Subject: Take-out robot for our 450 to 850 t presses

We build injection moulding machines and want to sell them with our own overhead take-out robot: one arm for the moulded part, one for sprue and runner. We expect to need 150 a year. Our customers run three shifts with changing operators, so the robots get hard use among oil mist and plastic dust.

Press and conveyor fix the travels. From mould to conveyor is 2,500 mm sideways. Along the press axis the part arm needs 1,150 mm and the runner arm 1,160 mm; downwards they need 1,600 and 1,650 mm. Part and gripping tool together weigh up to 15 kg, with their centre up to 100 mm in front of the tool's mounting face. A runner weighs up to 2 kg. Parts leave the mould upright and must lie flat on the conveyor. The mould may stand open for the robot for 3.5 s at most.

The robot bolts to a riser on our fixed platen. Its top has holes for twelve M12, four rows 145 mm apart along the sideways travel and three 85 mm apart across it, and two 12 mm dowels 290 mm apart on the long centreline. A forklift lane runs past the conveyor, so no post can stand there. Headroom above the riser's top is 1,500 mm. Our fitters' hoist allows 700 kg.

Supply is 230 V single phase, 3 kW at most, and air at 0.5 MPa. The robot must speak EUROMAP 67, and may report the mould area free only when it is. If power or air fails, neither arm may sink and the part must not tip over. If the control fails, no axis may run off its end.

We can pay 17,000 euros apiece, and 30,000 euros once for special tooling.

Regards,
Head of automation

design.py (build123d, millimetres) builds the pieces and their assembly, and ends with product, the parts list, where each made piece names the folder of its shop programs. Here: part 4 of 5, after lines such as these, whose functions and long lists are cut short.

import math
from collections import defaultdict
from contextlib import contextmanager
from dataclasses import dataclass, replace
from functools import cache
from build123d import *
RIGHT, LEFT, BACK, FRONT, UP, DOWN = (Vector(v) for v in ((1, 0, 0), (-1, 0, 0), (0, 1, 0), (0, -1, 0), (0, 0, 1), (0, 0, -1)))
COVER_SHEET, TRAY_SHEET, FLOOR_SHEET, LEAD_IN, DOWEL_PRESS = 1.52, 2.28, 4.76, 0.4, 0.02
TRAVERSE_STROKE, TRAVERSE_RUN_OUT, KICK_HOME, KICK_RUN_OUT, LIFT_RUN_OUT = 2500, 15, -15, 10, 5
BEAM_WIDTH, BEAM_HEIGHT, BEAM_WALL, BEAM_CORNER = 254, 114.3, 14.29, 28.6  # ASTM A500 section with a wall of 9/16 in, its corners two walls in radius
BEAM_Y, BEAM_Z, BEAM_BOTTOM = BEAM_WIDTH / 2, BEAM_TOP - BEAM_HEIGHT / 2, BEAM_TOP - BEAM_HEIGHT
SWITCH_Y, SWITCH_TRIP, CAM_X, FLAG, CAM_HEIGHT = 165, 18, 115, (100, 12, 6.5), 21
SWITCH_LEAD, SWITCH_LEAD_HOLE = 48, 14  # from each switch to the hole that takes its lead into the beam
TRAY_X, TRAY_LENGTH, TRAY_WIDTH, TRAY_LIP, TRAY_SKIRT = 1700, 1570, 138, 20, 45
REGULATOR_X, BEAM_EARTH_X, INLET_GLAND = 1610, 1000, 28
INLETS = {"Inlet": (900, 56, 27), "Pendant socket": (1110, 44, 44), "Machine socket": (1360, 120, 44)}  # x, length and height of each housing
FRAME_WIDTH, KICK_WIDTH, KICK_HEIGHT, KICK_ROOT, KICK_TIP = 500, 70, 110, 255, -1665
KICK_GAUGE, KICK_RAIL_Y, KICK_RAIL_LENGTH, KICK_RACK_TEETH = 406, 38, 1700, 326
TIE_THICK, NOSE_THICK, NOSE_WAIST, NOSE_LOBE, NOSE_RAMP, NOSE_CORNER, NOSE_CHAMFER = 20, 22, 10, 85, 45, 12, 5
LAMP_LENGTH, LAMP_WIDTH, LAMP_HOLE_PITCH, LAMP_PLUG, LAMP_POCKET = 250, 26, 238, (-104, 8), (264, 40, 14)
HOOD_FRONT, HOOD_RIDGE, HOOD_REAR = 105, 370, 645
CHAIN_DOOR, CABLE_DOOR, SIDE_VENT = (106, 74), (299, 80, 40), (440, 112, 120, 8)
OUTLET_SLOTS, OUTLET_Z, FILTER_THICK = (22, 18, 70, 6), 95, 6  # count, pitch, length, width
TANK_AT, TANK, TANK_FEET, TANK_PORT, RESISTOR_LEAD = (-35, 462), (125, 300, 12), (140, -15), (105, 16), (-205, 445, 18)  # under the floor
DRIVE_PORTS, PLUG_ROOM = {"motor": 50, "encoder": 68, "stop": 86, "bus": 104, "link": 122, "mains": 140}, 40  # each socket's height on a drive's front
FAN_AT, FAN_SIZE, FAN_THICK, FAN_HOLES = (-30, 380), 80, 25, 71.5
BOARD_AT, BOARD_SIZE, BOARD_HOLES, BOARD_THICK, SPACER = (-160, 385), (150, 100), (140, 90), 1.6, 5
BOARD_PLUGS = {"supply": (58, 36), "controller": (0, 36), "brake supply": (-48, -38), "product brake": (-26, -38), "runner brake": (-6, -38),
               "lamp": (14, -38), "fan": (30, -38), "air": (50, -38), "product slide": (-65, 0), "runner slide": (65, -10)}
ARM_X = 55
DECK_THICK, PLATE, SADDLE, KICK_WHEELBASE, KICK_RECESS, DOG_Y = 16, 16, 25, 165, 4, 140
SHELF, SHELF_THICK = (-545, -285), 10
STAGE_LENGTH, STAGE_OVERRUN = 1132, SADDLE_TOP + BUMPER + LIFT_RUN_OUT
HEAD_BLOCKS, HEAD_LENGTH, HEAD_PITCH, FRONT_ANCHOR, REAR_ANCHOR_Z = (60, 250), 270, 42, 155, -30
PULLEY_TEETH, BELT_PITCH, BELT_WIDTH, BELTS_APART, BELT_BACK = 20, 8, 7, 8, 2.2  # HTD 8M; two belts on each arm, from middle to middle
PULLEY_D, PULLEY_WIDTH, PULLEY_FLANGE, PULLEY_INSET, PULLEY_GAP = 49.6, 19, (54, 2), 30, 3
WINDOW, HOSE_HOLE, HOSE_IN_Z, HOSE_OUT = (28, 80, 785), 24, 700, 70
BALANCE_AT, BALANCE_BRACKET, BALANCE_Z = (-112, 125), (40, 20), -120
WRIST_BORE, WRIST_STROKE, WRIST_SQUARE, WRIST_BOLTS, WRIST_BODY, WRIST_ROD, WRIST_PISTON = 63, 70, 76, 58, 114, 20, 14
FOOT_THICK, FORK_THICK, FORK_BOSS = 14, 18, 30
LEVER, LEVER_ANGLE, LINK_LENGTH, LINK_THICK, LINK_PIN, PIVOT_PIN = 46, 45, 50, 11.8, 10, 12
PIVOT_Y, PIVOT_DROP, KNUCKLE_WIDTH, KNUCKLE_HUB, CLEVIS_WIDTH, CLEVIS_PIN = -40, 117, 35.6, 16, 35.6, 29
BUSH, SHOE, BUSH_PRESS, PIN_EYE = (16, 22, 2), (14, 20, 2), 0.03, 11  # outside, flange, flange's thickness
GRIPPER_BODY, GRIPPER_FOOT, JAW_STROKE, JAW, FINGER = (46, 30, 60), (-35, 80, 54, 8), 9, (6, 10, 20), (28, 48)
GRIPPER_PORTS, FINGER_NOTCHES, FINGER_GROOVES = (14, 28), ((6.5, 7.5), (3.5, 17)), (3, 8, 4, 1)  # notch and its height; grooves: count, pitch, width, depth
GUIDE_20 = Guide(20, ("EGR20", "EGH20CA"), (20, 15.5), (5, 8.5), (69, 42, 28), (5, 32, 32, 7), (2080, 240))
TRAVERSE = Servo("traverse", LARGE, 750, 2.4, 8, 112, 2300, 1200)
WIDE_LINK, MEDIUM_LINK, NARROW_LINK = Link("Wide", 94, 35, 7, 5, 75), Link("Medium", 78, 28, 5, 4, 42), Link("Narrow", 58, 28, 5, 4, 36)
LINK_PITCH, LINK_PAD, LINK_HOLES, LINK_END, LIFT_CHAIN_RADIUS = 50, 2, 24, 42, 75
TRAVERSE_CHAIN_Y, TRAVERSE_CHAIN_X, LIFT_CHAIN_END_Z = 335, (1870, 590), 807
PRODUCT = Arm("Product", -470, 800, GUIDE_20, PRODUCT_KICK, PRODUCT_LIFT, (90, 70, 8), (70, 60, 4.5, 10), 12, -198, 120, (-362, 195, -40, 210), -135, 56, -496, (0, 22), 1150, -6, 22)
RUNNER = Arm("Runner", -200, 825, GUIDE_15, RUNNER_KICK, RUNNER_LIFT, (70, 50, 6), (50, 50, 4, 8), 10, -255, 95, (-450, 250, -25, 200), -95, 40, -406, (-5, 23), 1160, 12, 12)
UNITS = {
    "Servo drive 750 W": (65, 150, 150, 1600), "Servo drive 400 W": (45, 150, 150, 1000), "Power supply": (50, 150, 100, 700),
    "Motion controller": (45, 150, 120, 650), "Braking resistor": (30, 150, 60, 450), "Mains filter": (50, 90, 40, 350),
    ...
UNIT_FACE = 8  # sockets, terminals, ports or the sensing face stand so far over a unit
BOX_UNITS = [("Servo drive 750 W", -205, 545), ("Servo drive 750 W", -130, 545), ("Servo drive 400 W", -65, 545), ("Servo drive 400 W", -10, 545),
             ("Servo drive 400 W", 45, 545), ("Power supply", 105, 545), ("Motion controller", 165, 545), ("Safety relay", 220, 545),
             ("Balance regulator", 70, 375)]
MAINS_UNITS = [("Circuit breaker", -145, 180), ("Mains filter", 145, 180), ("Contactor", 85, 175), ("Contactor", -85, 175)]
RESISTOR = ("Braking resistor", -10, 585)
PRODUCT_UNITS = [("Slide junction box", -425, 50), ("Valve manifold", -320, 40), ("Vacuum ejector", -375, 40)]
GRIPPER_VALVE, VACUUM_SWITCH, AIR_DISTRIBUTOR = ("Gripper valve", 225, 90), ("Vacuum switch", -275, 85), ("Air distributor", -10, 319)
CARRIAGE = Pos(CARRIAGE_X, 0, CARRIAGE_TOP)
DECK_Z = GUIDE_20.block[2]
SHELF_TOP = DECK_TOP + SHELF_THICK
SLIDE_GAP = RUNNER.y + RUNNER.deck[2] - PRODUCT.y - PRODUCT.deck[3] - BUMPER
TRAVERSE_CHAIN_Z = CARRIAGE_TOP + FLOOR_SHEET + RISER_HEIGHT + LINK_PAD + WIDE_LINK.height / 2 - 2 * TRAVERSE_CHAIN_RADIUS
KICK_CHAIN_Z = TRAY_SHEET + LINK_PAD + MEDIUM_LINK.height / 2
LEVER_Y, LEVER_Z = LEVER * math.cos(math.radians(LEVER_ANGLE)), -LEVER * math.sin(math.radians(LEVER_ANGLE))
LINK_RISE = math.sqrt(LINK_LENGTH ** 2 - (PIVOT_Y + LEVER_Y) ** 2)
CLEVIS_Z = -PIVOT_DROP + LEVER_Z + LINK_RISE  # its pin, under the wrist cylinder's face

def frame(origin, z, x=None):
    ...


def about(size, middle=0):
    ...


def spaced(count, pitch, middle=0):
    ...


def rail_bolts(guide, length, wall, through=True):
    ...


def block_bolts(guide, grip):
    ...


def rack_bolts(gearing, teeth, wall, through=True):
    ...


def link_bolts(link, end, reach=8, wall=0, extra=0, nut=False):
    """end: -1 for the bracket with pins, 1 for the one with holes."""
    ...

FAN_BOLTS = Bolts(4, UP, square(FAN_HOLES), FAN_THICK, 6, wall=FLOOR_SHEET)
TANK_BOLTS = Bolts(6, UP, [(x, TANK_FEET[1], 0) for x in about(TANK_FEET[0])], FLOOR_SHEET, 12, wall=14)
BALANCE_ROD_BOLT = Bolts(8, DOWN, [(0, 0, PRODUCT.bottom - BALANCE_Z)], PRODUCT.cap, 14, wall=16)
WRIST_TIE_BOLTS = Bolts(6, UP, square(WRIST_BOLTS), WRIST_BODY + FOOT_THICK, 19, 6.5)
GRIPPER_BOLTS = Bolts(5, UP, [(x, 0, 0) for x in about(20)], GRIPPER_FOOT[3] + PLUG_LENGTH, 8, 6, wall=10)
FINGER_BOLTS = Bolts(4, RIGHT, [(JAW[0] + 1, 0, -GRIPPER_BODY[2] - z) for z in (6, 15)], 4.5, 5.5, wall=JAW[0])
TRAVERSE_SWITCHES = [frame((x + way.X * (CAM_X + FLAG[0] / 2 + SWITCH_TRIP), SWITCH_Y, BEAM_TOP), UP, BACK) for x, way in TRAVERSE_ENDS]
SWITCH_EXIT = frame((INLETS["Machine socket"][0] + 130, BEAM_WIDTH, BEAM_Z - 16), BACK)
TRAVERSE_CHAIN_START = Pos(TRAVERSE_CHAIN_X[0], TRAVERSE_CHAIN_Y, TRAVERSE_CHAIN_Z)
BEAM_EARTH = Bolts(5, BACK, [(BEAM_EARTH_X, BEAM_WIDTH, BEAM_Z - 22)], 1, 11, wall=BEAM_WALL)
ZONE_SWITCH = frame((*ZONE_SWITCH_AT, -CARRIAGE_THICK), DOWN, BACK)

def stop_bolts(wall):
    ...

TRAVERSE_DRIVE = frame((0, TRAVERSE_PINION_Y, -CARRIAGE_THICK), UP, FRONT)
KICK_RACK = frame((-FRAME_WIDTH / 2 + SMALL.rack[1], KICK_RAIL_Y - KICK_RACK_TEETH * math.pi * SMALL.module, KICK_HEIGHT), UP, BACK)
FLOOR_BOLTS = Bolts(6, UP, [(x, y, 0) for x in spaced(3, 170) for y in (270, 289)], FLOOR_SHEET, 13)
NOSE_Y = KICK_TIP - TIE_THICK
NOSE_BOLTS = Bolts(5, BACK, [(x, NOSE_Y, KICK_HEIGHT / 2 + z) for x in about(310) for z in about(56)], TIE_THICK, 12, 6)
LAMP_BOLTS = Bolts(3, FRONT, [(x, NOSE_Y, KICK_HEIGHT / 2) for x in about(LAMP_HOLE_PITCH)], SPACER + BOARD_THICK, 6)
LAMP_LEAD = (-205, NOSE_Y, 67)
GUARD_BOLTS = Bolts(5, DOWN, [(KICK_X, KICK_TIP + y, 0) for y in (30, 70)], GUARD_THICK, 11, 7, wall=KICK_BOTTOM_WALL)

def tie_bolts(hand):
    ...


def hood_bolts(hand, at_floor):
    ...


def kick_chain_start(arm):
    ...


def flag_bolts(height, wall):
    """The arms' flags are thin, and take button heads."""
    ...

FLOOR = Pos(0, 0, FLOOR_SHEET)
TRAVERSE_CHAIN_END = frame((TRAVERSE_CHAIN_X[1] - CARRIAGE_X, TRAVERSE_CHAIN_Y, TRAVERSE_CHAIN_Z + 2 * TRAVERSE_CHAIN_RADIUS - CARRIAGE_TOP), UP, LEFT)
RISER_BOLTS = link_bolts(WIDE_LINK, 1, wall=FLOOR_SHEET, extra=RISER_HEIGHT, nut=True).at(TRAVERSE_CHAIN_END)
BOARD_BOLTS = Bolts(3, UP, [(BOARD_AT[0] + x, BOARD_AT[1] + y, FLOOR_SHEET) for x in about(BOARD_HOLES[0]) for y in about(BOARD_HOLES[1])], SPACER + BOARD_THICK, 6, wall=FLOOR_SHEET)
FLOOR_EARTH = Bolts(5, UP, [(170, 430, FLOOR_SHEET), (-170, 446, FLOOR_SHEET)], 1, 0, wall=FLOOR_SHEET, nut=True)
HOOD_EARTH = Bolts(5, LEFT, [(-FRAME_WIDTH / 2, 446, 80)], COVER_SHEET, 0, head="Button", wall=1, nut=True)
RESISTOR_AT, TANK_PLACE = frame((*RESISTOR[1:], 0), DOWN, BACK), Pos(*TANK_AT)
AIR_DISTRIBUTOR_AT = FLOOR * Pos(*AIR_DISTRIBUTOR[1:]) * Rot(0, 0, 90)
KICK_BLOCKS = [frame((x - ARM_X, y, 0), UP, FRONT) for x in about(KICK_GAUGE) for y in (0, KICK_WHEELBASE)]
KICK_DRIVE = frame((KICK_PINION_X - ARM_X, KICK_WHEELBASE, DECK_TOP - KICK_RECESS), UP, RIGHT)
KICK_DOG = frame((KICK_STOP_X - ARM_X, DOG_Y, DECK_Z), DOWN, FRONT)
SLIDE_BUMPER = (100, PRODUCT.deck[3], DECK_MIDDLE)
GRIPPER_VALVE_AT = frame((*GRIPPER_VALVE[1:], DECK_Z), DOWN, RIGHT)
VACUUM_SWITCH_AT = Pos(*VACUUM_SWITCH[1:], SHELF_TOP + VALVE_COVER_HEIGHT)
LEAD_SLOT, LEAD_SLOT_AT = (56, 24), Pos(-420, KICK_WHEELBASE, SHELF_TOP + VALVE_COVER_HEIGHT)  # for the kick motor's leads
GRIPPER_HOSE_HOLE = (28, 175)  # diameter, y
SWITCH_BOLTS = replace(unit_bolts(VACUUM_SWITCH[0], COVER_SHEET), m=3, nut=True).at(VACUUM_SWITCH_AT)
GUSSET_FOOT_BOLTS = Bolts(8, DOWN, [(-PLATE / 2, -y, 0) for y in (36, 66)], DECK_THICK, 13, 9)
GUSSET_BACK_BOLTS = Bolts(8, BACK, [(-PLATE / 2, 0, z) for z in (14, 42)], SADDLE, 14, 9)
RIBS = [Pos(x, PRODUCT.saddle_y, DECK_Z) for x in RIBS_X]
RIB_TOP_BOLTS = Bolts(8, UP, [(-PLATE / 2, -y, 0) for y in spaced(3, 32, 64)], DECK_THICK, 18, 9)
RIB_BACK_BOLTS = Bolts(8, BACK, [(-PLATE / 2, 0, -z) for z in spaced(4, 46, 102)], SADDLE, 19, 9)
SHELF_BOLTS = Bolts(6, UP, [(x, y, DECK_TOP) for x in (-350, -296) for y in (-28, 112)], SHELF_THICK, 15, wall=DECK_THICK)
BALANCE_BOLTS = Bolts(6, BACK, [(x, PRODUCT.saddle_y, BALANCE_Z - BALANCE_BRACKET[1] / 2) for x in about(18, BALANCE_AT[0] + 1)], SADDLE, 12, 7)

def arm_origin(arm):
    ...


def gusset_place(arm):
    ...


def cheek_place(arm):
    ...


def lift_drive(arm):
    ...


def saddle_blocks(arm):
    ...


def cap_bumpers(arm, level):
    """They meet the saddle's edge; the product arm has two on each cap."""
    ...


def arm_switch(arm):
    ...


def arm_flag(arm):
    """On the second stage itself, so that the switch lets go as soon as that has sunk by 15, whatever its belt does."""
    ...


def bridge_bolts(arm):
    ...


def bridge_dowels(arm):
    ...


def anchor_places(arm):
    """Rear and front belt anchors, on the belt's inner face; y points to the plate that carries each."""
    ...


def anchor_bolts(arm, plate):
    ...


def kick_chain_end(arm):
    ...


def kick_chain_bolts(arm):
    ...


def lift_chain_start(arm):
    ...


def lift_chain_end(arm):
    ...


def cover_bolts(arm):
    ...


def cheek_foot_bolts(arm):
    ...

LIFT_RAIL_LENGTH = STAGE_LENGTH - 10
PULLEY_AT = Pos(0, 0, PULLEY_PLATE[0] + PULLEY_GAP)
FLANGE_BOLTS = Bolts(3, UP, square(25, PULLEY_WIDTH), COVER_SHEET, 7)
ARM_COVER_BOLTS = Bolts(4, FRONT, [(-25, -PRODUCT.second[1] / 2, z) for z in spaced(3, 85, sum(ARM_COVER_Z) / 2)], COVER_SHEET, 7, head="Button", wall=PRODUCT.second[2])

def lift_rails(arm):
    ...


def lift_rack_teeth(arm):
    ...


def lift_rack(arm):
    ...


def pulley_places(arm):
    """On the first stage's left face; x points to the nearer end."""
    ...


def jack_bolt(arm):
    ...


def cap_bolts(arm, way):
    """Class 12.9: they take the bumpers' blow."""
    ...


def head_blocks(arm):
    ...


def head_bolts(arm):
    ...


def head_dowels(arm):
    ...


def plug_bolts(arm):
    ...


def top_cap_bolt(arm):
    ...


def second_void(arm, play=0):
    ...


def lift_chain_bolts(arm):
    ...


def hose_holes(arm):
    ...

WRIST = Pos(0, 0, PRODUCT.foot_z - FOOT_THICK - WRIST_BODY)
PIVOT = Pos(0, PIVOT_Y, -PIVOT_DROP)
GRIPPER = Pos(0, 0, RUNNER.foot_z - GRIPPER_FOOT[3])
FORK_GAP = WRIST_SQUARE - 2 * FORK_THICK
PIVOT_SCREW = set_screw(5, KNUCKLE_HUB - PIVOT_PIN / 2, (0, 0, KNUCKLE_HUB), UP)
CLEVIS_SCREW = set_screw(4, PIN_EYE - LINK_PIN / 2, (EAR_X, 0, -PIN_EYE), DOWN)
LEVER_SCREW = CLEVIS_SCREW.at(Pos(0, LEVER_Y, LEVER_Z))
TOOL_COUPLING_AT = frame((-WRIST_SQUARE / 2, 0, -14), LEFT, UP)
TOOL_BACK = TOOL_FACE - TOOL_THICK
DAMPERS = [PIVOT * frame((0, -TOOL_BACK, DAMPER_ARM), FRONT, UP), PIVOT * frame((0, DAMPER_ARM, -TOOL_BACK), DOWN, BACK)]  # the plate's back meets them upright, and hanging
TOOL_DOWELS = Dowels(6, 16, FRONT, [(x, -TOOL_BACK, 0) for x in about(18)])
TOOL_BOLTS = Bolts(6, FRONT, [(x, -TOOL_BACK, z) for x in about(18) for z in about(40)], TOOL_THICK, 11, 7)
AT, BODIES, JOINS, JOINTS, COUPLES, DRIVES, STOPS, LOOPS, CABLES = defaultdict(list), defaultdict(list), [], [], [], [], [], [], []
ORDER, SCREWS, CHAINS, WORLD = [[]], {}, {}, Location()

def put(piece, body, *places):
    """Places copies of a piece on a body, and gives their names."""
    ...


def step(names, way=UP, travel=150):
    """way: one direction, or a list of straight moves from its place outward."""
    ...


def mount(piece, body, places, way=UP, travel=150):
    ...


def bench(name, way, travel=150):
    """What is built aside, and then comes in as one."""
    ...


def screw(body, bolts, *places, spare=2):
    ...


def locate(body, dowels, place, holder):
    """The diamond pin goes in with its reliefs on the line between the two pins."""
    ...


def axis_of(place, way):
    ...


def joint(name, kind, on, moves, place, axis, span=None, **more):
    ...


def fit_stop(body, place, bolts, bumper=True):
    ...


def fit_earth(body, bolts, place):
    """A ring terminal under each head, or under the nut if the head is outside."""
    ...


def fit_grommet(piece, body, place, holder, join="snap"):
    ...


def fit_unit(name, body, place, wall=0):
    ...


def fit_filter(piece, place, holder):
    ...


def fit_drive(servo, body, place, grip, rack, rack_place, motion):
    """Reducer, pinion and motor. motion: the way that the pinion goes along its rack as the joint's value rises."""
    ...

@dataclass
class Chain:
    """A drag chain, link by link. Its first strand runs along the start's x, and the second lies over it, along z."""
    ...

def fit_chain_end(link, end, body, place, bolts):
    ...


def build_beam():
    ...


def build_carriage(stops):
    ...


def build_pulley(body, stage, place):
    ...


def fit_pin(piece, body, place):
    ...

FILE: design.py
def build_wrist(stage, origin):
    at = origin * WRIST
    pivot, pin = at * PIVOT, at * Pos(0, 0, CLEVIS_Z)
    lever = pivot * Pos(0, LEVER_Y, LEVER_Z)
    with bench("wrist", DOWN, 80):
        drive = step(put("Wrist cylinder", stage, at) + put("Wrist piston", "wrist piston", at))
        mount("Clevis", "wrist piston", pin, DOWN, 30)
        mount("Wrist link", "wrist link", frame(pin.position, RIGHT, lever.position - pin.position), DOWN, 40)
        crosshead = fit_pin("Crosshead pin", "wrist piston", pin)
        screw("wrist piston", CLEVIS_SCREW, pin)
        for way in (LEFT, RIGHT):
            JOINS.append([mount("Shoe", "wrist piston", pin * frame(way * (CLEVIS_WIDTH / 2 + SHOE[2]), way), way, 30)[0], crosshead, "press"])
        knuckle = mount("Knuckle", "wrist", pivot, FRONT, 60)
        fit_pin("Link pin", "wrist", lever)
        screw("wrist", LEVER_SCREW, pivot)
        fit_pin("Pivot pin", "wrist", pivot)
        screw("wrist", PIVOT_SCREW, pivot)
        for way in (LEFT, RIGHT):
            with bench(f"fork cheek {1 + (way.X > 0)}", way, 30):
                cheek = mount("Fork cheek", stage, at * Pos(way * (FORK_GAP + FORK_THICK) / 2))
                JOINS.append([mount("Bush", stage, pivot * frame(way * FORK_GAP / 2, way), -way, 20)[0], cheek[0], "press"])
        mount("Wrist foot", stage, origin, UP, 30)
        screw(stage, WRIST_TIE_BOLTS, at)
        dampers = []
        for place in DAMPERS:
            places, way = [at * Pos(x, 0, 0) * place for x in about(FORK_GAP + FORK_THICK)], axis_of(place, UP)
            dampers.append(mount("Wrist damper", stage, places, way, 40)[0])
            mount("Damper nut", stage, [p * Pos(0, 0, FORK_BOSS - TOOL_BACK) for p in places], way, 30)
        locate("wrist", TOOL_DOWELS, pivot, knuckle)
        plate = mount("Tool plate", "wrist", pivot, FRONT, 30)
        screw("wrist", TOOL_BOLTS, pivot)
        fit_unit("Tool coupling", stage, at * TOOL_COUPLING_AT, FORK_THICK)
    joint("wrist", "hinge", stage, "wrist", pivot, RIGHT, [0, 2 * LEVER_ANGLE])
    STOPS.extend({"joint": "wrist", "at": angle, "between": [plate[0], damper]} for angle, damper in zip((0, 2 * LEVER_ANGLE), dampers))
    joint("wrist piston", "slide", stage, "wrist piston", at * Pos(0, 0, 10), UP)
    joint("wrist link", "hinge", "wrist piston", "wrist link", pin, RIGHT)
    LOOPS.append({"between": ["wrist link", "wrist"], "at": lever.position, "axis": RIGHT})
    push = 0.5 * math.pi * WRIST_BORE ** 2 / 4  # at 0.5 MPa
    least = LEVER_Y * (1 + (PIVOT_Y + LEVER_Y) / LINK_RISE)  # its lever as the hanging tool starts to rise; upright it gives 58 N m
    DRIVES.append({"joint": "wrist", "by": drive, "rated": round(push * least / 1000), "peak": round(push * LEVER / 1000), "speed": 130})


def build_gripper(stage, origin):
    at = origin * GRIPPER
    hands = {"gripper": at, "left finger": at * Rot(0, 0, 180)}
    with bench("gripper", DOWN, 80):
        mount("Gripper foot", stage, origin)
        parts = step(put("Gripper", stage, at) + put("Right jaw", "gripper", at) + put("Left jaw", "left finger", hands["left finger"]), DOWN, 30)
        screw(stage, GRIPPER_BOLTS, at)
        for body, place in hands.items():
            mount("Finger", body, place, axis_of(place, RIGHT), 30)
            screw(body, FINGER_BOLTS, place)
            joint(body, "slide", stage, body, place * Pos(4, 0, 6 - GRIPPER_BODY[2]), axis_of(place, RIGHT), [0, JAW_STROKE])
    COUPLES.append({"follows": "left finger", "drive": "gripper", "ratio": 1, "between": [parts[2], parts[1]], "unit": True})
    DRIVES.append({"joint": "gripper", "by": parts[:2], "rated": 100, "peak": 120, "speed": 100})


def kick_span(arm):
    """The product slide goes back as far as the runner slide lets it."""
    return [-SLIDE_GAP if arm is PRODUCT else KICK_HOME - KICK_RUN_OUT, arm.kick_end]

def build_arm(arm):
    """The slide with its telescope is built on the bench, and lowered between the kick beams onto its blocks."""
    title, name, origin, guide = arm.name, arm.name.lower(), arm_origin(arm), arm.guide
    slide, first, second, block_piece = f"{name} slide", f"{name} first stage", f"{name} second stage", f"Guide block {guide.size}"
    here = lambda places: [origin * place for place in places]
    mount("Guide block 20", slide, here(KICK_BLOCKS), FRONT, KICK_RAIL_LENGTH + 50)
    with bench(f"{name} arm", UP, 800):
        locate(slide, bridge_dowels(arm), origin, mount(f"{title} deck", slide, origin))
        dog = fit_stop(slide, origin * KICK_DOG, stop_bolts(DECK_THICK), False)
        fit_drive(arm.kick, slide, origin * KICK_DRIVE, DECK_THICK - KICK_RECESS, "Kick rack-1", CARRIAGE * KICK_RACK, FRONT)
        if arm is PRODUCT:
            mount("Valve shelf", slide, origin, LEFT, 100)
            screw(slide, SHELF_BOLTS, origin)
        fit_chain_end(MEDIUM_LINK, 1, slide, origin * kick_chain_end(arm), kick_chain_bolts(arm).at(origin))
        fit_chain_end(NARROW_LINK, -1, slide, origin * lift_chain_start(arm), link_bolts(NARROW_LINK, -1, 8).at(origin * lift_chain_start(arm)))
        with bench(f"{name} saddle", FRONT, 260):
            saddle = mount(f"{title} saddle", slide, origin)
            mount(block_piece, slide, here(saddle_blocks(arm)), FRONT, 30)
            screw(slide, block_bolts(guide, SADDLE), *here(saddle_blocks(arm)))
            if arm is PRODUCT:
                mount("Balance bracket", slide, origin, FRONT, 30)
                screw(slide, BALANCE_BOLTS, origin)
        screw(slide, bridge_bolts(arm), origin)
        mount("Gusset", slide, origin * gusset_place(arm), UP, 70)
        screw(slide, GUSSET_FOOT_BOLTS, origin * gusset_place(arm))
        screw(slide, GUSSET_BACK_BOLTS, origin * gusset_place(arm))
        fit_unit("Proximity switch", slide, origin * arm_switch(arm))
        if arm is PRODUCT:
            mount("Saddle rib", slide, here(RIBS), DOWN, 200)
            screw(slide, RIB_TOP_BOLTS, *here(RIBS))
            screw(slide, RIB_BACK_BOLTS, *here(RIBS))
        with bench(first, UP, STAGE_LENGTH):
            mount(f"{title} first stage", first, origin)
            for rail in here(lift_rails(arm)):
                mount(f"{title} lift rail", first, rail, axis_of(rail, UP), 30)
                screw(first, rail_bolts(guide, LIFT_RAIL_LENGTH, arm.first[2]), rail)
            rack = mount(f"{title} lift rack", first, origin * lift_rack(arm), RIGHT, 30)
            screw(first, rack_bolts(arm.lift.gearing, lift_rack_teeth(arm), arm.first[2]), origin * lift_rack(arm))
            pulleys = [build_pulley(f"{name} {end} pulley", first, place) for end, place in zip(("upper", "lower"), here(pulley_places(arm)))]
            belts = mount("Doubling belt", first, [origin * Pos(x, arm.stage_y, (arm.top + arm.bottom) / 2) for x in about(BELTS_APART, arm.belt_x)], LEFT, 30)
            for end, place in zip(("upper", "lower"), here(pulley_places(arm))):
                mount("Pulley flange", f"{name} {end} pulley", place * PULLEY_AT, LEFT, 20)
                screw(f"{name} {end} pulley", FLANGE_BOLTS, place * PULLEY_AT)
        with bench(second, UP, arm.top - arm.foot_z + 20):
            locate(second, head_dowels(arm), origin, mount(f"{title} head plate", second, origin))
            mount(block_piece, second, here(head_blocks(arm)), BACK, 30)
            screw(second, block_bolts(guide, arm.head), *here(head_blocks(arm)))
            profile = mount(f"{title} second stage", second, origin, FRONT, 30)
            for place in here(hose_holes(arm)):
                fit_grommet(f"{title} grommet", second, place, profile)
            screw(second, head_bolts(arm), origin)
            mount("Arm flag", second, origin * arm_flag(arm), RIGHT, 20)
            screw(second, flag_bolts(FLAG[2], arm.second[2]), origin * arm_flag(arm))
            with bench(f"{name} top cap", UP, 40):
                cap = mount(f"{title} top cap", second, origin)
                JOINS.append([mount("Insert", second, origin * frame(top_cap_bolt(arm).points[0], LEFT), RIGHT, 20)[0], cap[0], "press"])
            screw(second, top_cap_bolt(arm), origin)
        for body, plate, place in zip((slide, second), (SADDLE, arm.head), here(anchor_places(arm))):
            mount(f"{title} belt post", body, place, LEFT, 60)
            mount("Belt clamp", body, place, LEFT, 60)
            screw(body, anchor_bolts(arm, plate), place)
        balance, bumpers = origin * Pos(*BALANCE_AT, BALANCE_Z), []
        if arm is PRODUCT:
            step(put("Balance cylinder", slide, balance) + put("Balance rod", first, balance), UP, 100)
            mount("Nose nut", slide, balance * frame((0, 0, -BALANCE_BRACKET[1]), DOWN, BACK), DOWN, 70)
            mount("Floating joint", first, balance, DOWN, 30)
        for end, way, level, place in zip(("upper", "lower"), (UP, DOWN), (arm.top, arm.bottom), here(pulley_places(arm))):
            with bench(f"{name} {end} cap", way, 50):
                if arm is PRODUCT:
                    mount(f"Product {end} cap", first, origin)
                else:
                    mount("Runner stage cap", first, origin * Pos(0, 0, 0 if way.Z > 0 else -STAGE_LENGTH - arm.cap))
                bumpers += mount("Bumper", first, [origin * frame(point, -way) for point in cap_bumpers(arm, level)], -way, 20)
            screw(first, cap_bolts(arm, way), origin)
            screw(first, jack_bolt(arm), place)
        fit_chain_end(NARROW_LINK, 1, second, origin * lift_chain_end(arm), lift_chain_bolts(arm).at(origin))
        with bench(f"{name} lift drive", RIGHT, 60):
            mount(f"{title} drive cheek", slide, origin * cheek_place(arm))
            fit_drive(arm.lift, slide, origin * lift_drive(arm), PLATE, rack[0], origin * lift_rack(arm), UP)
        screw(slide, cheek_foot_bolts(arm), origin * cheek_place(arm))
        screw(slide, GUSSET_BACK_BOLTS, origin * cheek_place(arm))
        (build_wrist if arm is PRODUCT else build_gripper)(second, origin)
        screw(second, plug_bolts(arm), origin)
        if arm is PRODUCT:
            screw(first, BALANCE_ROD_BOLT, balance)
            mount("Eyebolt", first, origin * Pos(0, arm.stage_y, arm.top + arm.cap), UP, 30)
            mount("Bumper", slide, origin * frame(SLIDE_BUMPER, BACK), BACK, 20)
            for unit, x, y in PRODUCT_UNITS:
                fit_unit(unit, slide, origin * Pos(x, y, SHELF_TOP), SHELF_THICK)
        else:
            fit_unit(GRIPPER_VALVE[0], slide, origin * GRIPPER_VALVE_AT, DECK_THICK)
    screw(slide, block_bolts(GUIDE_20, DECK_THICK), *here(KICK_BLOCKS))
    joint(arm.kick.joint, "slide", "carriage", slide, origin * Pos(-ARM_X, KICK_WHEELBASE / 2, 10), FRONT, kick_span(arm), **({} if arm is PRODUCT else {"after": {"product kick": PRODUCT.kick_end}}))
    span = [-LIFT_RUN_OUT, arm.stroke + LIFT_RUN_OUT]
    joint(arm.lift.joint, "slide", slide, first, origin * saddle_blocks(arm)[1], DOWN, span)
    joint(f"{name} telescope", "slide", first, second, origin * head_blocks(arm)[1], DOWN, span)
    STOPS.extend({"joint": arm.lift.joint, "at": at, "between": [bumper, saddle[0]]} for at, bumper in zip(span, (bumpers[-1], bumpers[0])))
    COUPLES.append({"follows": f"{name} telescope", "drive": arm.lift.joint, "ratio": 1, "cable": True})
    COUPLES.extend({"follows": f"{name} lower pulley", "drive": f"{name} upper pulley", "between": pulleys[::-1], "belt": belt} for belt in belts)
    return dog


def build_nose():
    mount("Tie plate", "carriage", CARRIAGE, FRONT)
    for hand in (-1, 1):
        screw("carriage", tie_bolts(hand), CARRIAGE)
    mount("Eyebolt", "carriage", CARRIAGE * Pos(0, KICK_TIP - TIE_THICK / 2, KICK_HEIGHT + 3 - NOSE_WAIST), UP, 30)
    mount("Spacer", "carriage", [CARRIAGE * frame(p, FRONT) for p in LAMP_BOLTS.points], FRONT, 20)
    mount("Lamp board", "carriage", CARRIAGE * frame((0, NOSE_Y - SPACER, KICK_HEIGHT / 2), FRONT, RIGHT), FRONT, 20)
    screw("carriage", LAMP_BOLTS, CARRIAGE)
    with bench("nose", FRONT, 60):
        cover = mount("Nose cover", "carriage", CARRIAGE)
        JOINS.append([mount("Lens", "carriage", CARRIAGE, BACK, 40)[0], cover[0], "glue"])
    screw("carriage", NOSE_BOLTS, CARRIAGE, spare=20)
    mount("Nose guard", "carriage", CARRIAGE, DOWN, 30)
    screw("carriage", GUARD_BOLTS, CARRIAGE)


def build_control_box():
    floor = CARRIAGE * FLOOR
    sheet = mount("Box floor", "carriage", CARRIAGE)
    screw("carriage", FLOOR_BOLTS, CARRIAGE)
    fit_grommet("Floor cable bush", "carriage", floor * Pos(*RESISTOR_LEAD[:2]), sheet, "press")
    fit_earth("carriage", FLOOR_EARTH, CARRIAGE)
    fit_filter("Fan filter", frame((*FAN_AT, 0), DOWN, RIGHT), sheet[0])
    fit_unit(RESISTOR[0], "carriage", CARRIAGE * RESISTOR_AT, FLOOR_SHEET)
    mount("Air tank", "carriage", CARRIAGE * TANK_PLACE, DOWN, 60)
    screw("carriage", TANK_BOLTS, CARRIAGE * TANK_PLACE)
    for unit, x, y in BOX_UNITS:
        fit_unit(unit, "carriage", floor * Pos(x, y), FLOOR_SHEET)
    for unit, x, y in MAINS_UNITS:
        fit_unit(unit, "carriage", CARRIAGE * Pos(x, y))
    mount("Fan", "carriage", floor * Pos(*FAN_AT))
    screw("carriage", FAN_BOLTS, floor * Pos(*FAN_AT))
    mount("Spacer", "carriage", [CARRIAGE * Pos(p) for p in BOARD_BOLTS.points])
    mount("IO board", "carriage", floor * Pos(*BOARD_AT, SPACER))
    screw("carriage", BOARD_BOLTS, CARRIAGE)
    fit_unit(AIR_DISTRIBUTOR[0], "carriage", CARRIAGE * AIR_DISTRIBUTOR_AT, FLOOR_SHEET)
    mount("Chain riser", "carriage", CARRIAGE)
    fit_chain_end(WIDE_LINK, 1, "carriage", CARRIAGE * TRAVERSE_CHAIN_END, RISER_BOLTS.at(CARRIAGE))


def build_chains():
    Chain("traverse", WIDE_LINK, TRAVERSE_CHAIN_START, CARRIAGE * TRAVERSE_CHAIN_END, 35, ("frame", "carriage"), "traverse", 1, 7).fit()
    for arm in (PRODUCT, RUNNER):
        name, origin = arm.name.lower(), arm_origin(arm)
        Chain(arm.kick.joint, MEDIUM_LINK, CARRIAGE * kick_chain_start(arm), origin * kick_chain_end(arm), 17, ("carriage", f"{name} slide"), arm.kick.joint, 1).fit()
        Chain(arm.lift.joint, NARROW_LINK, origin * lift_chain_start(arm), origin * lift_chain_end(arm), arm.lift_chain[1], (f"{name} slide", f"{name} second stage"), arm.lift.joint, -2).fit()


def build_covers():
    with bench("hood", UP, 300):
        roof = mount("Hood roof", "carriage", CARRIAGE)
        for piece, way in (("Left hood side", LEFT), ("Right hood side", RIGHT)):
            JOINS.append([mount(piece, "carriage", CARRIAGE, way, 60)[0], roof[0], "weld"])  # TIG corner seams, ground smooth
        JOINS.append([mount("Edge trim", "carriage", CARRIAGE, DOWN, 80)[0], "Left hood side-1", "clamp"])
        fit_earth("carriage", HOOD_EARTH, CARRIAGE)
        fit_filter("Outlet filter", frame((0, HOOD_REAR, OUTLET_Z), BACK, RIGHT), roof[0])
        for side, way in (("Left", RIGHT), ("Right", LEFT)):
            fit_filter("Vent filter", frame((-way.X * FRAME_WIDTH / 2, *SIDE_VENT[:2]), way, BACK), f"{side} hood side-1")
    for hand in (-1, 1):
        screw("carriage", hood_bolts(hand, True), CARRIAGE)
        screw("carriage", hood_bolts(hand, False), CARRIAGE)
    product_at, runner_at = arm_origin(PRODUCT), arm_origin(RUNNER)
    with bench("valve cover", [UP * 10, LEFT * 340]):
        fit_grommet("Slot grommet", "product slide", product_at * LEAD_SLOT_AT, mount("Valve cover", "product slide", product_at))
        mount(VACUUM_SWITCH[0], "product slide", product_at * VACUUM_SWITCH_AT)
        screw("product slide", SWITCH_BOLTS, product_at)
    for bolts in cover_bolts(PRODUCT):
        screw("product slide", bolts, product_at)
    mount("Side cover", "runner slide", runner_at, RIGHT, 60)
    screw("runner slide", cover_bolts(RUNNER)[0], runner_at)
    mount("Arm cover", "product second stage", product_at, FRONT, 80)
    screw("product second stage", ARM_COVER_BOLTS, product_at)


def build():
    BODIES["frame"] = []
    rear, front = build_carriage(build_beam())
    runner_dog, product_dog = build_arm(RUNNER), build_arm(PRODUCT)
    between = [f"Bumper-{len(AT['Bumper'])}", "Runner deck-1"]
    for arm, pairs in ((RUNNER, ([runner_dog, rear], between)), (PRODUCT, (between, [product_dog, front]))):
        STOPS.extend({"joint": arm.kick.joint, "at": at, "between": pair} for at, pair in zip(kick_span(arm), pairs))
    build_nose()
    build_control_box()
    build_chains()
    build_covers()
    lay_cables()
    JOINTS.sort(key=depth_in_tree({j["moves"]: j["on"] for j in JOINTS}))


def depth_in_tree(parents):
    def depth(body):
        return depth(parents[body]) + 1 if body in parents else 0
    return lambda j: (j.get("limp", False), depth(j["moves"]))


# ---------------------------------------------------------------- cables and hoses

EARTH, RED, YELLOW = "#9bb82e plastic", "#b3261e plastic", "#d8b820 plastic"
BLACK, ORANGE, GREEN, GREY, BLUE = "black rubber", "#c8641e plastic", "#2e7d32 plastic", "grey plastic", "#2f6db5 plastic"
# Chain cables, none thicker than a 7.5th of its chain's radius through the links' middles: place across the chain, diameter
KICK_LANES = {"kick motor": (-30, 6), "kick encoder": (-23, 6), "lift motor": (-16, 6), "lift encoder": (-9, 6), "brake": (-3, 4.5), "arm up": (2, 4), "signals": (8, 6), "air": (17, 8), "balance": (28, 10)}


def run(body, place, corners, radius=26):
    """Straight runs through corners, with round bends."""
    points = [(place * Pos(c)).position for c in corners]
    way = [[body, points[0], (points[1] - points[0]).normalized()]]
    for k, (a, b, c) in enumerate(zip(points, points[1:], points[2:])):
        cut = min(radius, (b - a).length * (0.49 if k else 0.95), (c - b).length * (0.49 if k < len(points) - 3 else 0.95))
        way += [[body, b - (b - a).normalized() * cut, (b - a).normalized()], [body, b + (c - b).normalized() * cut, (c - b).normalized()]]
    return way + [[body, points[-1], (points[-1] - points[-2]).normalized()]]


def cable(d, finish, *ways):
    CABLES.append({"d": d, "finish": finish, "through": [point for way in ways for point in way]})


def socket(unit, k, floor=FLOOR_SHEET):
    """The top of a unit's socket k, counted from the front."""
    name, x, y = unit
    _, length, height, _ = UNITS[name]
    return x, y + spaced(max(length // 36, 1), 34)[k], floor + height + UNIT_FACE


def motor_socket(servo, place, encoder):
    size, face = servo.gearing.size, servo.gearing.length
    return (place * Pos(-size / 2 - 12, 0, face + (servo.length - 34 if encoder else 26))).position


def port(drive, use, rise=0):
    """The floor of a socket in a servo drive's front."""
    name, x, y = drive
    return x, y - UNITS[name][1] / 2 + 6, FLOOR_SHEET + DRIVE_PORTS[use] + rise


def ahead(point, d):
    """Where a lead from such a socket may turn, with room for its plug."""
    return point[0], point[1] - PLUG_ROOM - 3 * d, point[2]


def over(point, height):
    return *point[:2], height


def lead(d, finish, *corners):
    """Inside the control box."""
    cable(d, finish, run("carriage", CARRIAGE, corners, 3 * d + 2))


def patch(d, finish, a, b, height):
    """Up from one socket and down into another."""
    lead(d, finish, a, over(a, height), over(b, height), b)


def board_plug(name):
    x, y = BOARD_PLUGS[name]
    return BOARD_AT[0] + x, BOARD_AT[1] + y, FLOOR_SHEET + SPACER + BOARD_THICK


def lay_cables():
    lay_supply()
    lay_control_box()
    for arm, kick, lift, level in ((PRODUCT, BOX_UNITS[2], BOX_UNITS[1], 17), (RUNNER, BOX_UNITS[3], BOX_UNITS[4], 30)):
        lay_kick_chain(arm, kick, lift, level)
        lay_arm_hoses(arm)


def lay_supply():
    """From the sockets and switches on the beam, through the traverse chain."""
    *_, controller, relay, _ = BOX_UNITS
    chain, high, low, gland_y = CHAINS["traverse"], TRAVERSE_CHAIN_END.position.Z, TRAVERSE_CHAIN_Z, BEAM_WIDTH + INLET_GLAND

    def to_tray(lane):
        return [(TRAY_X, TRAVERSE_CHAIN_Y + lane, low), (TRAY_X + 120, TRAVERSE_CHAIN_Y + lane, low)]

    def from_inlet(name, lane, dy=0, dz=0):
        x, y, z = INLETS[name][0] + INLETS[name][1] / 2 + 20, gland_y + dy, BEAM_Z + dz
        return run("frame", WORLD, [(x, y, z), (x + 35, y, z), (x + 75, TRAVERSE_CHAIN_Y + lane, low), *to_tray(lane)], 30)

    def to_unit(d, lane, x, target, height):
        y = TRAVERSE_CHAIN_Y + lane
        return run("carriage", CARRIAGE, [(205, y, high), (x, y, high), (x, y, height), over(target, height), target], 3 * d + 2)

    for lane, side in ((21, -1), (28, 1)):  # live and neutral, single cores
        (x, y, z), far = socket(MAINS_UNITS[0], 1, 0), 262 + 4 * side
        way = [(205, TRAVERSE_CHAIN_Y + lane, high), (122, TRAVERSE_CHAIN_Y + lane, high), (122, TRAVERSE_CHAIN_Y + lane, 112), (122, far, 112), (x - 4 * side, far, 112), (x - 4 * side, y, 112), (x - 4 * side, y, z)]
        cable(6, BLACK, from_inlet("Inlet", lane, 0, 4 * side), chain.lane(lane), run("carriage", CARRIAGE, way, 20))
    for name, lane, dz, x, target, height in (("Machine socket", -4, 4, 165, socket(relay, 0), 150), ("Machine socket", 4, -4, 155, socket(controller, 0), 170), ("Pendant socket", 12, 0, 145, socket(relay, 1), 160)):
        cable(7, BLACK, from_inlet(name, lane, 0, dz), chain.lane(lane), to_unit(7, lane, x, target, height))
    out = SWITCH_EXIT.position
    for k, (switch, lane, (dx, dy)) in enumerate(zip(TRAVERSE_SWITCHES, (-30.5, -26), ((-2.2, 1.2), (0, -2.5)))):
        (x, y, z), level = switch.position, out.Z + dy
        way = [(x + 20, y, z + 14), (x + SWITCH_LEAD, y, z + 14), (x + SWITCH_LEAD, y, level), (out.X + dx, y, level), (out.X + dx, TRAVERSE_CHAIN_Y + lane + 24, level), (TRAY_X - 60, TRAVERSE_CHAIN_Y + lane + 24, low + 4)]
        cable(4, GREY, run("frame", WORLD, way + to_tray(lane)[1:], 13), chain.lane(lane), to_unit(4, lane, 180, tuple(RIGHT * 4.5 * k + socket(relay, 2)), 140))
    _, tee, air_y = AIR_DISTRIBUTOR
    cable(10, BLUE, run("frame", WORLD, [(REGULATOR_X + 34, gland_y, BEAM_Z + 20), (TRAY_X - 30, gland_y + 4, BEAM_Z + 26), (TRAY_X - 5, air_y - 14, low + 2), (TRAY_X + 120, air_y, low)], 32),
          chain.lane(air_y - TRAVERSE_CHAIN_Y), run("carriage", CARRIAGE, [(205, air_y, high), (165, air_y, high), (85, air_y, 24), (tee + UNITS[AIR_DISTRIBUTOR[0]][1] / 2, air_y, 24)], 32))
    x, y, z = FLOOR_EARTH.points[0]
    cable(5, EARTH, from_inlet("Inlet", 35, 7.5), chain.lane(35),
          run("carriage", CARRIAGE, [(212, TRAVERSE_CHAIN_Y + 35, high), (x + 24, TRAVERSE_CHAIN_Y + 35, high), (x + 24, y, high), (x + 24, y, z + 3), (x + 5.5, y, z + 3)], 16))
    (x, y, z), start = BEAM_EARTH.points[0], INLETS["Inlet"][0] + INLETS["Inlet"][1] / 2 + 20
    cable(4, EARTH, run("frame", WORLD, [(start, gland_y - 7.5, BEAM_Z - 4), (x - 30, gland_y - 7.5, BEAM_Z - 4), (x - 16, y + 2.5, z), (x - 5.5, y + 2.5, z)], 14))


def lay_control_box():
    *drives, supply, controller, relay, regulator = BOX_UNITS
    (traverse, product_lift, _, _, runner_lift), (breaker, mains_filter, *contactors) = drives, MAINS_UNITS
    pole = lambda unit, k, dx=0, dy=0: tuple(Vector(dx, dy, 0) + socket(unit, k, 0))
    a, b = pole(breaker, 0), pole(mains_filter, 0)
    lead(8, BLACK, a, over(a, 140), (-95, 116, 140), (95, 116, 140), over(b, 140), b)
    patch(8, BLACK, pole(mains_filter, 1, -5), pole(contactors[0], 0, 6), 125)
    patch(8, BLACK, pole(mains_filter, 1, 5), socket(supply, 0), 150)
    a, b = pole(contactors[0], 0, -6), pole(contactors[1], 0, 6)
    lead(8, BLACK, a, over(a, 130), (a[0], 245, 130), (b[0], 245, 130), over(b, 130), b)
    a, b = pole(contactors[1], 0, -6), port(traverse, "mains", -4)
    lead(8, BLACK, a, over(a, b[2]), (b[0], 300, b[2]), b)
    for use, d, finish in (("mains", 8, BLACK), ("link", 7, RED), ("bus", 5, GREEN), ("stop", 4, YELLOW)):  # each goes from drive to drive
        for a, b in zip(drives, drives[1:]):
            a, b = port(a, use, d / 2), port(b, use, -d / 2)
            lead(d, finish, a, ahead(a, d), ahead(b, d), b)
    for use, d, finish, b, height in (("bus", 5, GREEN, socket(controller, 3), 175), ("stop", 4, YELLOW, socket(relay, 3), 165)):
        a = port(runner_lift, use, d / 2)
        lead(d, finish, a, ahead(a, d), (85, ahead(a, d)[1], a[2]), (85, ahead(a, d)[1], height), over(b, height), b)
    (x, y, _), (_, middle, far), a = RESISTOR_LEAD, RESISTOR, port(traverse, "link", -3.5)
    end = middle - UNITS[RESISTOR[0]][1] / 2
    lead(7, RED, (end, far, -48), (x, far, -48), (x, y, -48), (x, y, 28), (x - 26, y - 45, 75), (x, y - 45, a[2]), a)
    b = tuple(BACK * 7 + socket(relay, 3))
    lead(3, GREY, (end, far, -25), (x + 5, far, -25), (x + 5, y, -25), (x + 5, y, 175), (b[0] - 20, y, 175), over(b, 150), b)  # its thermal switch
    a, b = (ZONE_SWITCH * Pos(0, -20, 14)).position, tuple(LEFT * 4.5 + socket(relay, 2))
    lead(3, GREY, a, (x + 3.5, a.Y, a.Z), (x + 3.5, y - 3.5, a.Z), (x + 3.5, y - 3.5, 170), (b[0] - 20, y - 3.5, 170), over(b, 150), b)  # the zone switch, by the same bush
    for unit, dx, height in zip(contactors, (-4, 4), (158, 166)):  # coil, mirror contact and brake contact, a channel each
        a, b = pole(unit, 0, 0, 8), tuple(Vector(dx, 7, 0) + socket(relay, 0))
        lead(5, YELLOW, a, over(a, height), (a[0], 280, height), over(b, height), b)
    patch(4, YELLOW, pole(contactors[1], 0, 0, -8), board_plug("brake supply"), 150)
    patch(4, GREY, socket(supply, 3), socket(controller, 2), 150)
    patch(4, GREY, socket(supply, 2), tuple(BACK * 7 + socket(relay, 2)), 158)
    patch(4, GREY, tuple(BACK * 7 + socket(controller, 1)), tuple(BACK * 7 + socket(relay, 1)), 150)
    for d, a, b, height in ((4, socket(supply, 1), board_plug("supply"), 168), (6, socket(controller, 1), board_plug("controller"), 180)):
        patch(d, GREY, a, b, height)
    patch(3, GREY, socket(AIR_DISTRIBUTOR, 0), board_plug("air"), 80)
    for finish, offset in ((RED, LEFT * 2), (BLACK, RIGHT * 2)):
        patch(1.5, finish, tuple(offset + board_plug("fan")), tuple(offset + (FAN_AT[0] - 36, FAN_AT[1] - 25, FLOOR_SHEET + FAN_THICK)), 46)
    (hood_x, hood_y, z), (wall, _, level) = FLOOR_EARTH.points[1], HOOD_EARTH.points[0]
    lead(4, EARTH, (hood_x - 5.5, hood_y, z + 2.5), (hood_x - 20, hood_y, z + 2.5), (hood_x - 20, hood_y, level + 70), (wall + 14, hood_y, level + 70), (wall + 14, hood_y, level + 18), (wall + 2.5, hood_y, level + 5.5))
    for k, (use, finish) in enumerate((("motor", ORANGE), ("encoder", GREEN))):
        a, b = port(traverse, use), motor_socket(TRAVERSE, TRAVERSE_DRIVE, k)
        lead(6, finish, a, (a[0], 370, a[2]), (0, 300, b.Z), b)
    plug_x, plug_z, face = LAMP_PLUG[0] - 6, KICK_HEIGHT / 2 + LAMP_PLUG[1], NOSE_Y - SPACER - BOARD_THICK
    lead(3, GREY, board_plug("lamp"), over(board_plug("lamp"), LAMP_LEAD[2]), (LAMP_LEAD[0], 300, LAMP_LEAD[2]), (LAMP_LEAD[0], face - 2.5, LAMP_LEAD[2]), (-135, face - 2.5, LAMP_LEAD[2]), (plug_x, face - 2.5, plug_z))
    (_, tee, air_y), (_, x, y), tank_y = AIR_DISTRIBUTOR, regulator, TANK_AT[1] + TANK_FEET[1]
    patch(8, BLUE, (tee + 15, air_y, FLOOR_SHEET + UNITS[AIR_DISTRIBUTOR[0]][2]), socket(regulator, 0), 95)
    lead(10, BLUE, (x, y + 30, 42), (x, tank_y, 42), (x, tank_y, 8))


def lay_kick_chain(arm, kick, lift, level):
    """From the control box, by its door and the chain, to all that the slide carries."""
    name, origin, chain, (_, tee, air_y) = arm.name.lower(), arm_origin(arm), CHAINS[arm.kick.joint], AIR_DISTRIBUTOR
    slide, rear, strand, (_, regulator_x, regulator_y) = f"{name} slide", arm.saddle_y + SADDLE + 10, kick_chain_end(arm).position.Z, BOX_UNITS[-1]
    for k, (use, (lane, d)) in enumerate(KICK_LANES.items()):
        x, y = arm.kick_chain_x + lane, CABLE_DOOR[0] + lane
        if use == "balance" and arm is RUNNER:
            continue
        if use == "air":
            out = [(tee - UNITS[AIR_DISTRIBUTOR[0]][1] / 2, air_y, level), (tee - 35, air_y, level), (tee - 80, y, level)]
        elif use == "balance":
            out = [(regulator_x - 20, regulator_y - 22, 48), (regulator_x - 50, regulator_y - 22, 48), (tee - 20, y + 12, 62), (tee - 80, y, 62), (tee - 125, y, level)]
        elif k < 4:
            a = port(lift if k > 1 else kick, use.split()[1])
            out = [a, (a[0], y, a[2]), (a[0] - 35, y, level)]
        else:
            a, top = (tuple(FRONT * 7 + socket(BOX_UNITS[-2], 1 + (arm is RUNNER))), 146) if use == "arm up" else (board_plug(f"{name} brake" if use == "brake" else slide), 68)
            down = -60 if use == "arm up" else a[0]
            out = [a, over(a, top), *[(a[0] - 30, 400, top)] * (use == "arm up"), (down, y, top), (down, y, level)]
        out += [(ARM_X + x, y, level), (ARM_X + x, 180, KICK_CHAIN_Z), (ARM_X + x, 100, KICK_CHAIN_Z)]
        on = [(x, arm.deck[2] + 45, strand), (x, 55, strand)]
        if use.startswith("kick"):
            end, side = motor_socket(arm.kick, KICK_DRIVE, k), (-408 - 24 * k, KICK_WHEELBASE)
            on += [(x, 55, 76), (x, KICK_WHEELBASE, 76), (*side, 76), (*side, end.Z), end] if arm is PRODUCT else [(x, 55, 76), (x, KICK_WHEELBASE, 76), (x, KICK_WHEELBASE, end.Z), end]
        elif use == "balance":
            bx, by = BALANCE_AT
            on += [(x, 55, 92), (x, 118, 92), (-222, 118, 92), (-190, 40, 92), (bx, 40, 92), (bx, 40, BALANCE_Z + 12), (bx, by - 31, BALANCE_Z + 12)]
        elif k < 6 or arm is RUNNER:
            z = 68 + 7 * (k - 2) if k < 6 else 54 + 7 * (k - 6)
            on += [(x, 55, max(z, 62)), (x, 108, z), (-200, 108, z), (-200, rear, z)]
            if use == "arm up":
                a = (arm_switch(arm) * Pos(13, 0, 9)).position
                on += [(105, rear, z), (105, rear, 145), (105, a.Y, 145), (a.X, a.Y, 100), a]
            elif k < 6:
                end = motor_socket(arm.lift, lift_drive(arm), use == "lift encoder") + RIGHT * {"lift motor": -3, "brake": 4}.get(use, 0)
                on += [(end.X, rear, z), (end.X, end.Y + 24, end.Z), end]
            else:
                hole = (GRIPPER_VALVE[1] + 5 * (-1) ** k, GRIPPER_HOSE_HOLE[1] + 5)
                on += [(170, rear, z + 16), (*hole, z + 16), (*hole, -45), (GRIPPER_VALVE[1], GRIPPER_VALVE[2] + 17, -45), (GRIPPER_VALVE[1], GRIPPER_VALVE[2] + 17, DECK_Z - 44)]
        else:
            _, unit_x, unit_y = PRODUCT_UNITS[use == "air"]
            on += [(x, 55, 72), (unit_x - 20, 55, 72)] if use == "signals" else [(x, 55, 82), (x, 116, 82), (unit_x, 116, 82), (unit_x, unit_y + 45, 82)]
        cable(d, BLUE if use in ("air", "balance") else BLACK, run("carriage", CARRIAGE, out, 3 * d + 2), chain.lane(lane), run(slide, origin, on, 3 * d + 2))

def lay_arm_hoses(arm):
    """Tool tubes and switch wires: through the lift chain, and down inside the second stage."""
    name, origin, chain = arm.name.lower(), arm_origin(arm), CHAINS[arm.lift.joint]
    slide, first, second = f"{name} slide", f"{name} first stage", f"{name} second stage"
    middle, side, face = sum(second_void(arm)[1]) / 2, -arm.second[0] / 2 - 28, WRIST.position.Z
    if arm is PRODUCT:
        (_, junction, _), (_, valves, _), (_, ejector, _) = PRODUCT_UNITS
        nozzle, coupling = -WRIST_SQUARE / 2 - 16, (WRIST * TOOL_COUPLING_AT * Pos(0, 0, UNITS["Tool coupling"][2] + UNIT_FACE)).position
        switch = VACUUM_SWITCH[1] + UNITS[VACUUM_SWITCH[0]][0] / 2
        to_tool = lambda y: [(side - 22, 3 * y - 30, face + 40), (side - 22, y, coupling.Z), coupling + BACK * y]
        leads = [([(valves + 30, 56, level)], [(nozzle - 28, 0, face + z), (nozzle, 0, face + z)]) for level, z in ((62, 14), (69, WRIST_BODY - 14))]
        leads += [([(valves + 30, 40, 76)], to_tool(-7)), ([(ejector, -5, 83), (ejector, -28, 83), (-258, -28, 83), (-258, 40, 83)], to_tool(0)),  # chuck air, vacuum
                  ([(junction, 5, 76), (junction, -28, 90), (-248, -28, 90), (-248, 40, 90)], to_tool(7))]  # the tool's sensor and both wrist switches
        for y in (30, 50):  # suck and blow off
            cable(6, BLUE, run(slide, origin, [(valves - 30, y, 70), (ejector + 11, y, 70)]))
        cable(4, GREY, run(slide, origin, [(junction + 10, 5, 68), (junction + 10, -20, 68), (valves - 16, -20, 68), (valves - 16, -5, 68)], 13))
        cable(4, BLUE, run(slide, origin, [(ejector, 85, 63), (ejector, 100, 63), (-222, 100, 63), (-222, 92, 126), (switch, 92, 126)], 13))
        cable(3, GREY, run(slide, origin, [(switch, 78, 126), (-222, 78, 126), (-222, 98, 104), (junction, 98, 104), (junction, 67, 104), (junction, 67, 92)], 10))
        reed, behind = WRIST_SQUARE / 2 + 2.5, WRIST_SQUARE / 2 + 8
        cable(3, GREY, run(second, origin, [(-behind, 12, coupling.Z), (-behind, behind, coupling.Z), (behind, behind, face + 22), (reed + 3, 20, face + 22), (reed, 4, face + 22)], 10))
        cable(3, GREY, run(second, origin, [(reed, 0, face + z) for z in (33, WRIST_BODY - 33)]))  # on from the lower wrist switch to the upper
    else:
        x, y = GRIPPER_VALVE[1:]
        hole, ends = GRIPPER_HOSE_HOLE[1] - 5, [*((depth, 10) for depth in GRIPPER_PORTS), (44, 0)]  # shut, open, switch
        leads = [([(x, y - 17, DECK_Z - 44), (x, y - 17, -60), (x + dx, hole, -60), (x + dx, hole, z), (170, 188, z)],
                  [(side + 2, 0, GRIPPER.position.Z - depth), (-GRIPPER_BODY[0] / 2 - reach, 0, GRIPPER.position.Z - depth)]) for dx, z, (depth, reach) in zip(spaced(3, 7), spaced(3, 8, 100), ends)]
    for k, (source, target) in enumerate(leads):
        lane, turn = spaced(len(leads), 8)[k], 2 * math.pi * k / len(leads)
        dy, dz = 5.5 * math.sin(turn), 5.5 * math.cos(turn)
        y, x, last = arm.lift_chain[0] - lane, arm.chain_x - 2 * LIFT_CHAIN_RADIUS, source[-1]
        drop = x + 38 + 6 * k
        down = source + [(drop, last[1], last[2]), (drop, y, last[2]), (drop, y, -20), (x, y, -20), (x, y, 12)]
        low = arm.foot_z + HOSE_OUT + dz
        inside = [(arm.chain_x, y, LIFT_CHAIN_END_Z - 48), (arm.chain_x - 4, middle + dy, HOSE_IN_Z + dz), (dz, middle + dy, HOSE_IN_Z + dz), (dz, middle + dy, low), (side - dz, middle + dy, low)]
        cable(6, GREY if k == len(leads) - 1 else BLACK, run(slide, origin, down, 20), chain.lane(lane), run(second, origin, inside + target, 18))
    r, (upper, lower) = (PULLEY_D + BELT_BACK) / 2, (arm.top - PULLEY_INSET, arm.bottom + PULLEY_INSET)
    for z, way in ((upper, UP), (lower, DOWN)):  # each belt's steel cords, from clamp to clamp, drawn as one cord
        points = [(slide, r, REAR_ANCHOR_Z, way), (first, r, z, way), (first, 0, z + way.Z * r, FRONT), (first, -r, z, -way), (second, -r, arm.top - FRONT_ANCHOR, -way)]
        for x in about(BELTS_APART, arm.belt_x):
            cable(1, "steel", [[body, (origin * Pos(x, arm.stage_y + y, level)).position, heading] for body, y, level, heading in points])


# ---------------------------------------------------------------- one cycle of work

CYCLE = [({"product kick": 600, "runner kick": 260, "gripper": JAW_STROKE}, 1.2),  # over the mould
         ({"product lift": 760, "runner lift": 780}, 1.05),  # down between its halves
         ({"product kick": 680, "runner kick": 200}, 0.45), ({"gripper": 0}, 0.1),  # grip part and runner
         ({"product kick": 600, "runner kick": 260}, 0.45), ({"product lift": 0, "runner lift": 0}, 1.05),
         ({"traverse": 1500, "wrist": 90}, 2.0),
         ({"product lift": 500, "gripper": JAW_STROKE}, 0.7),  # set the part down, drop the runner
         ({"product lift": 0, "gripper": 0}, 0.7),
         ({"traverse": 0, "wrist": 0, "product kick": 0, "runner kick": 0}, 2.0)]


def cycle():
    show, pose, rest = [], defaultdict(float), {chain.name: chain.angles() for chain in CHAINS.values()}
    for goal, seconds in CYCLE:
        start = {name: pose[name] for name in goal}
        count = max([math.ceil(abs(chain.gain * (goal[chain.joint] - start[chain.joint])) / 20) for chain in CHAINS.values() if chain.joint in goal], default=1)
        times = [math.acos(1 - 2 * k / count) / math.pi * seconds for k in range(count + 1)]
        for k in range(1, count + 1):
            move = {name: start[name] + (goal[name] - start[name]) * k / count for name in goal}
            for chain in (c for c in CHAINS.values() if c.joint in goal):
                move |= {name: angle - rest[chain.name][name] for name, angle in chain.angles(move[chain.joint]).items()}
            move |= {f"{arm} upper pulley": math.degrees(move[f"{arm} lift"] / ((PULLEY_D + BELT_BACK) / 2)) for arm in ("product", "runner") if f"{arm} lift" in goal}
            move = {name: round(value, 4) for name, value in move.items() if not show or name not in pose or abs(value - pose[name]) > 1e-3}
            pose |= move
            show.append({"move": move, "seconds": round(times[k] - times[k - 1], 4), "steady": True})
    return show


# ---------------------------------------------------------------- parts list

STEEL, SHEET, ALUMINIUM, PROFILE = "structural steel S355", "steel DC01", "aluminium 6061-T6", "aluminium 6063-T6"
WHITE, DARK, SILVER, BRIGHT = "#f0f0ee paint", "#38393a paint", "#b9bbbd paint", "aluminium"
MADE = {
    (STEEL, WHITE): ["Beam"], (STEEL, "nickel"): ["Carriage plate"], (STEEL, "zinc steel"): ["Tray arm", "Belt clamp", "Pulley plate", "End stop", "Absorber holder", "Drive plate", "Traverse cam", "Arm flag"],
    (SHEET, WHITE): ["Traverse tray", "Kick tray", "Hood roof", "Left hood side", "Right hood side", "Arm cover"],
    (SHEET, DARK): ["Valve cover", "Side cover"], (SHEET, "zinc steel"): ["Box floor", "Pulley flange"],
    (PROFILE, "#86898b paint"): ["Left kick beam", "Right kick beam"], (PROFILE, "#8d8f91 paint"): ["Product first stage", "Runner first stage"],
    (PROFILE, SILVER): ["Product second stage", "Runner second stage"],
    (ALUMINIUM, DARK): ["Tie plate", "Product deck", "Runner deck", "Product saddle", "Runner saddle", "Product lower cap", "Balance bracket", "Chain riser", "Saddle rib", "Valve shelf"],
    (ALUMINIUM, BRIGHT): ["Stop block", "Gusset", "Product drive cheek", "Runner drive cheek", "Product upper cap", "Runner stage cap", "Product head plate", "Runner head plate",
                          "Product belt post", "Runner belt post", "Pulley", "Wrist foot", "Fork cheek", "Knuckle", "Tool plate", "Gripper foot"],
    ("steel C45", "blackened steel"): ["Large pinion", "Small pinion", "Large end washer", "Small end washer", "Pulley pin", "Finger"],
    ("steel C45", "nickel"): ["Clevis"], ("phosphor bronze", "bronze"): ["Wrist link"],
    ("ABS", "#38393a plastic"): ["End cap", "Nose cover"], ("PA12", "#a3262a plastic"): ["Nose guard"], ("acrylic", "#7dff4a plastic"): ["Lens"],
    ("PA12", "#b9bbbd plastic"): ["Product top cap", "Runner top cap"], ("FR4", "green plastic"): ["IO board", "Lamp board"], (SHEET, SILVER): ["Zone cam"],
}
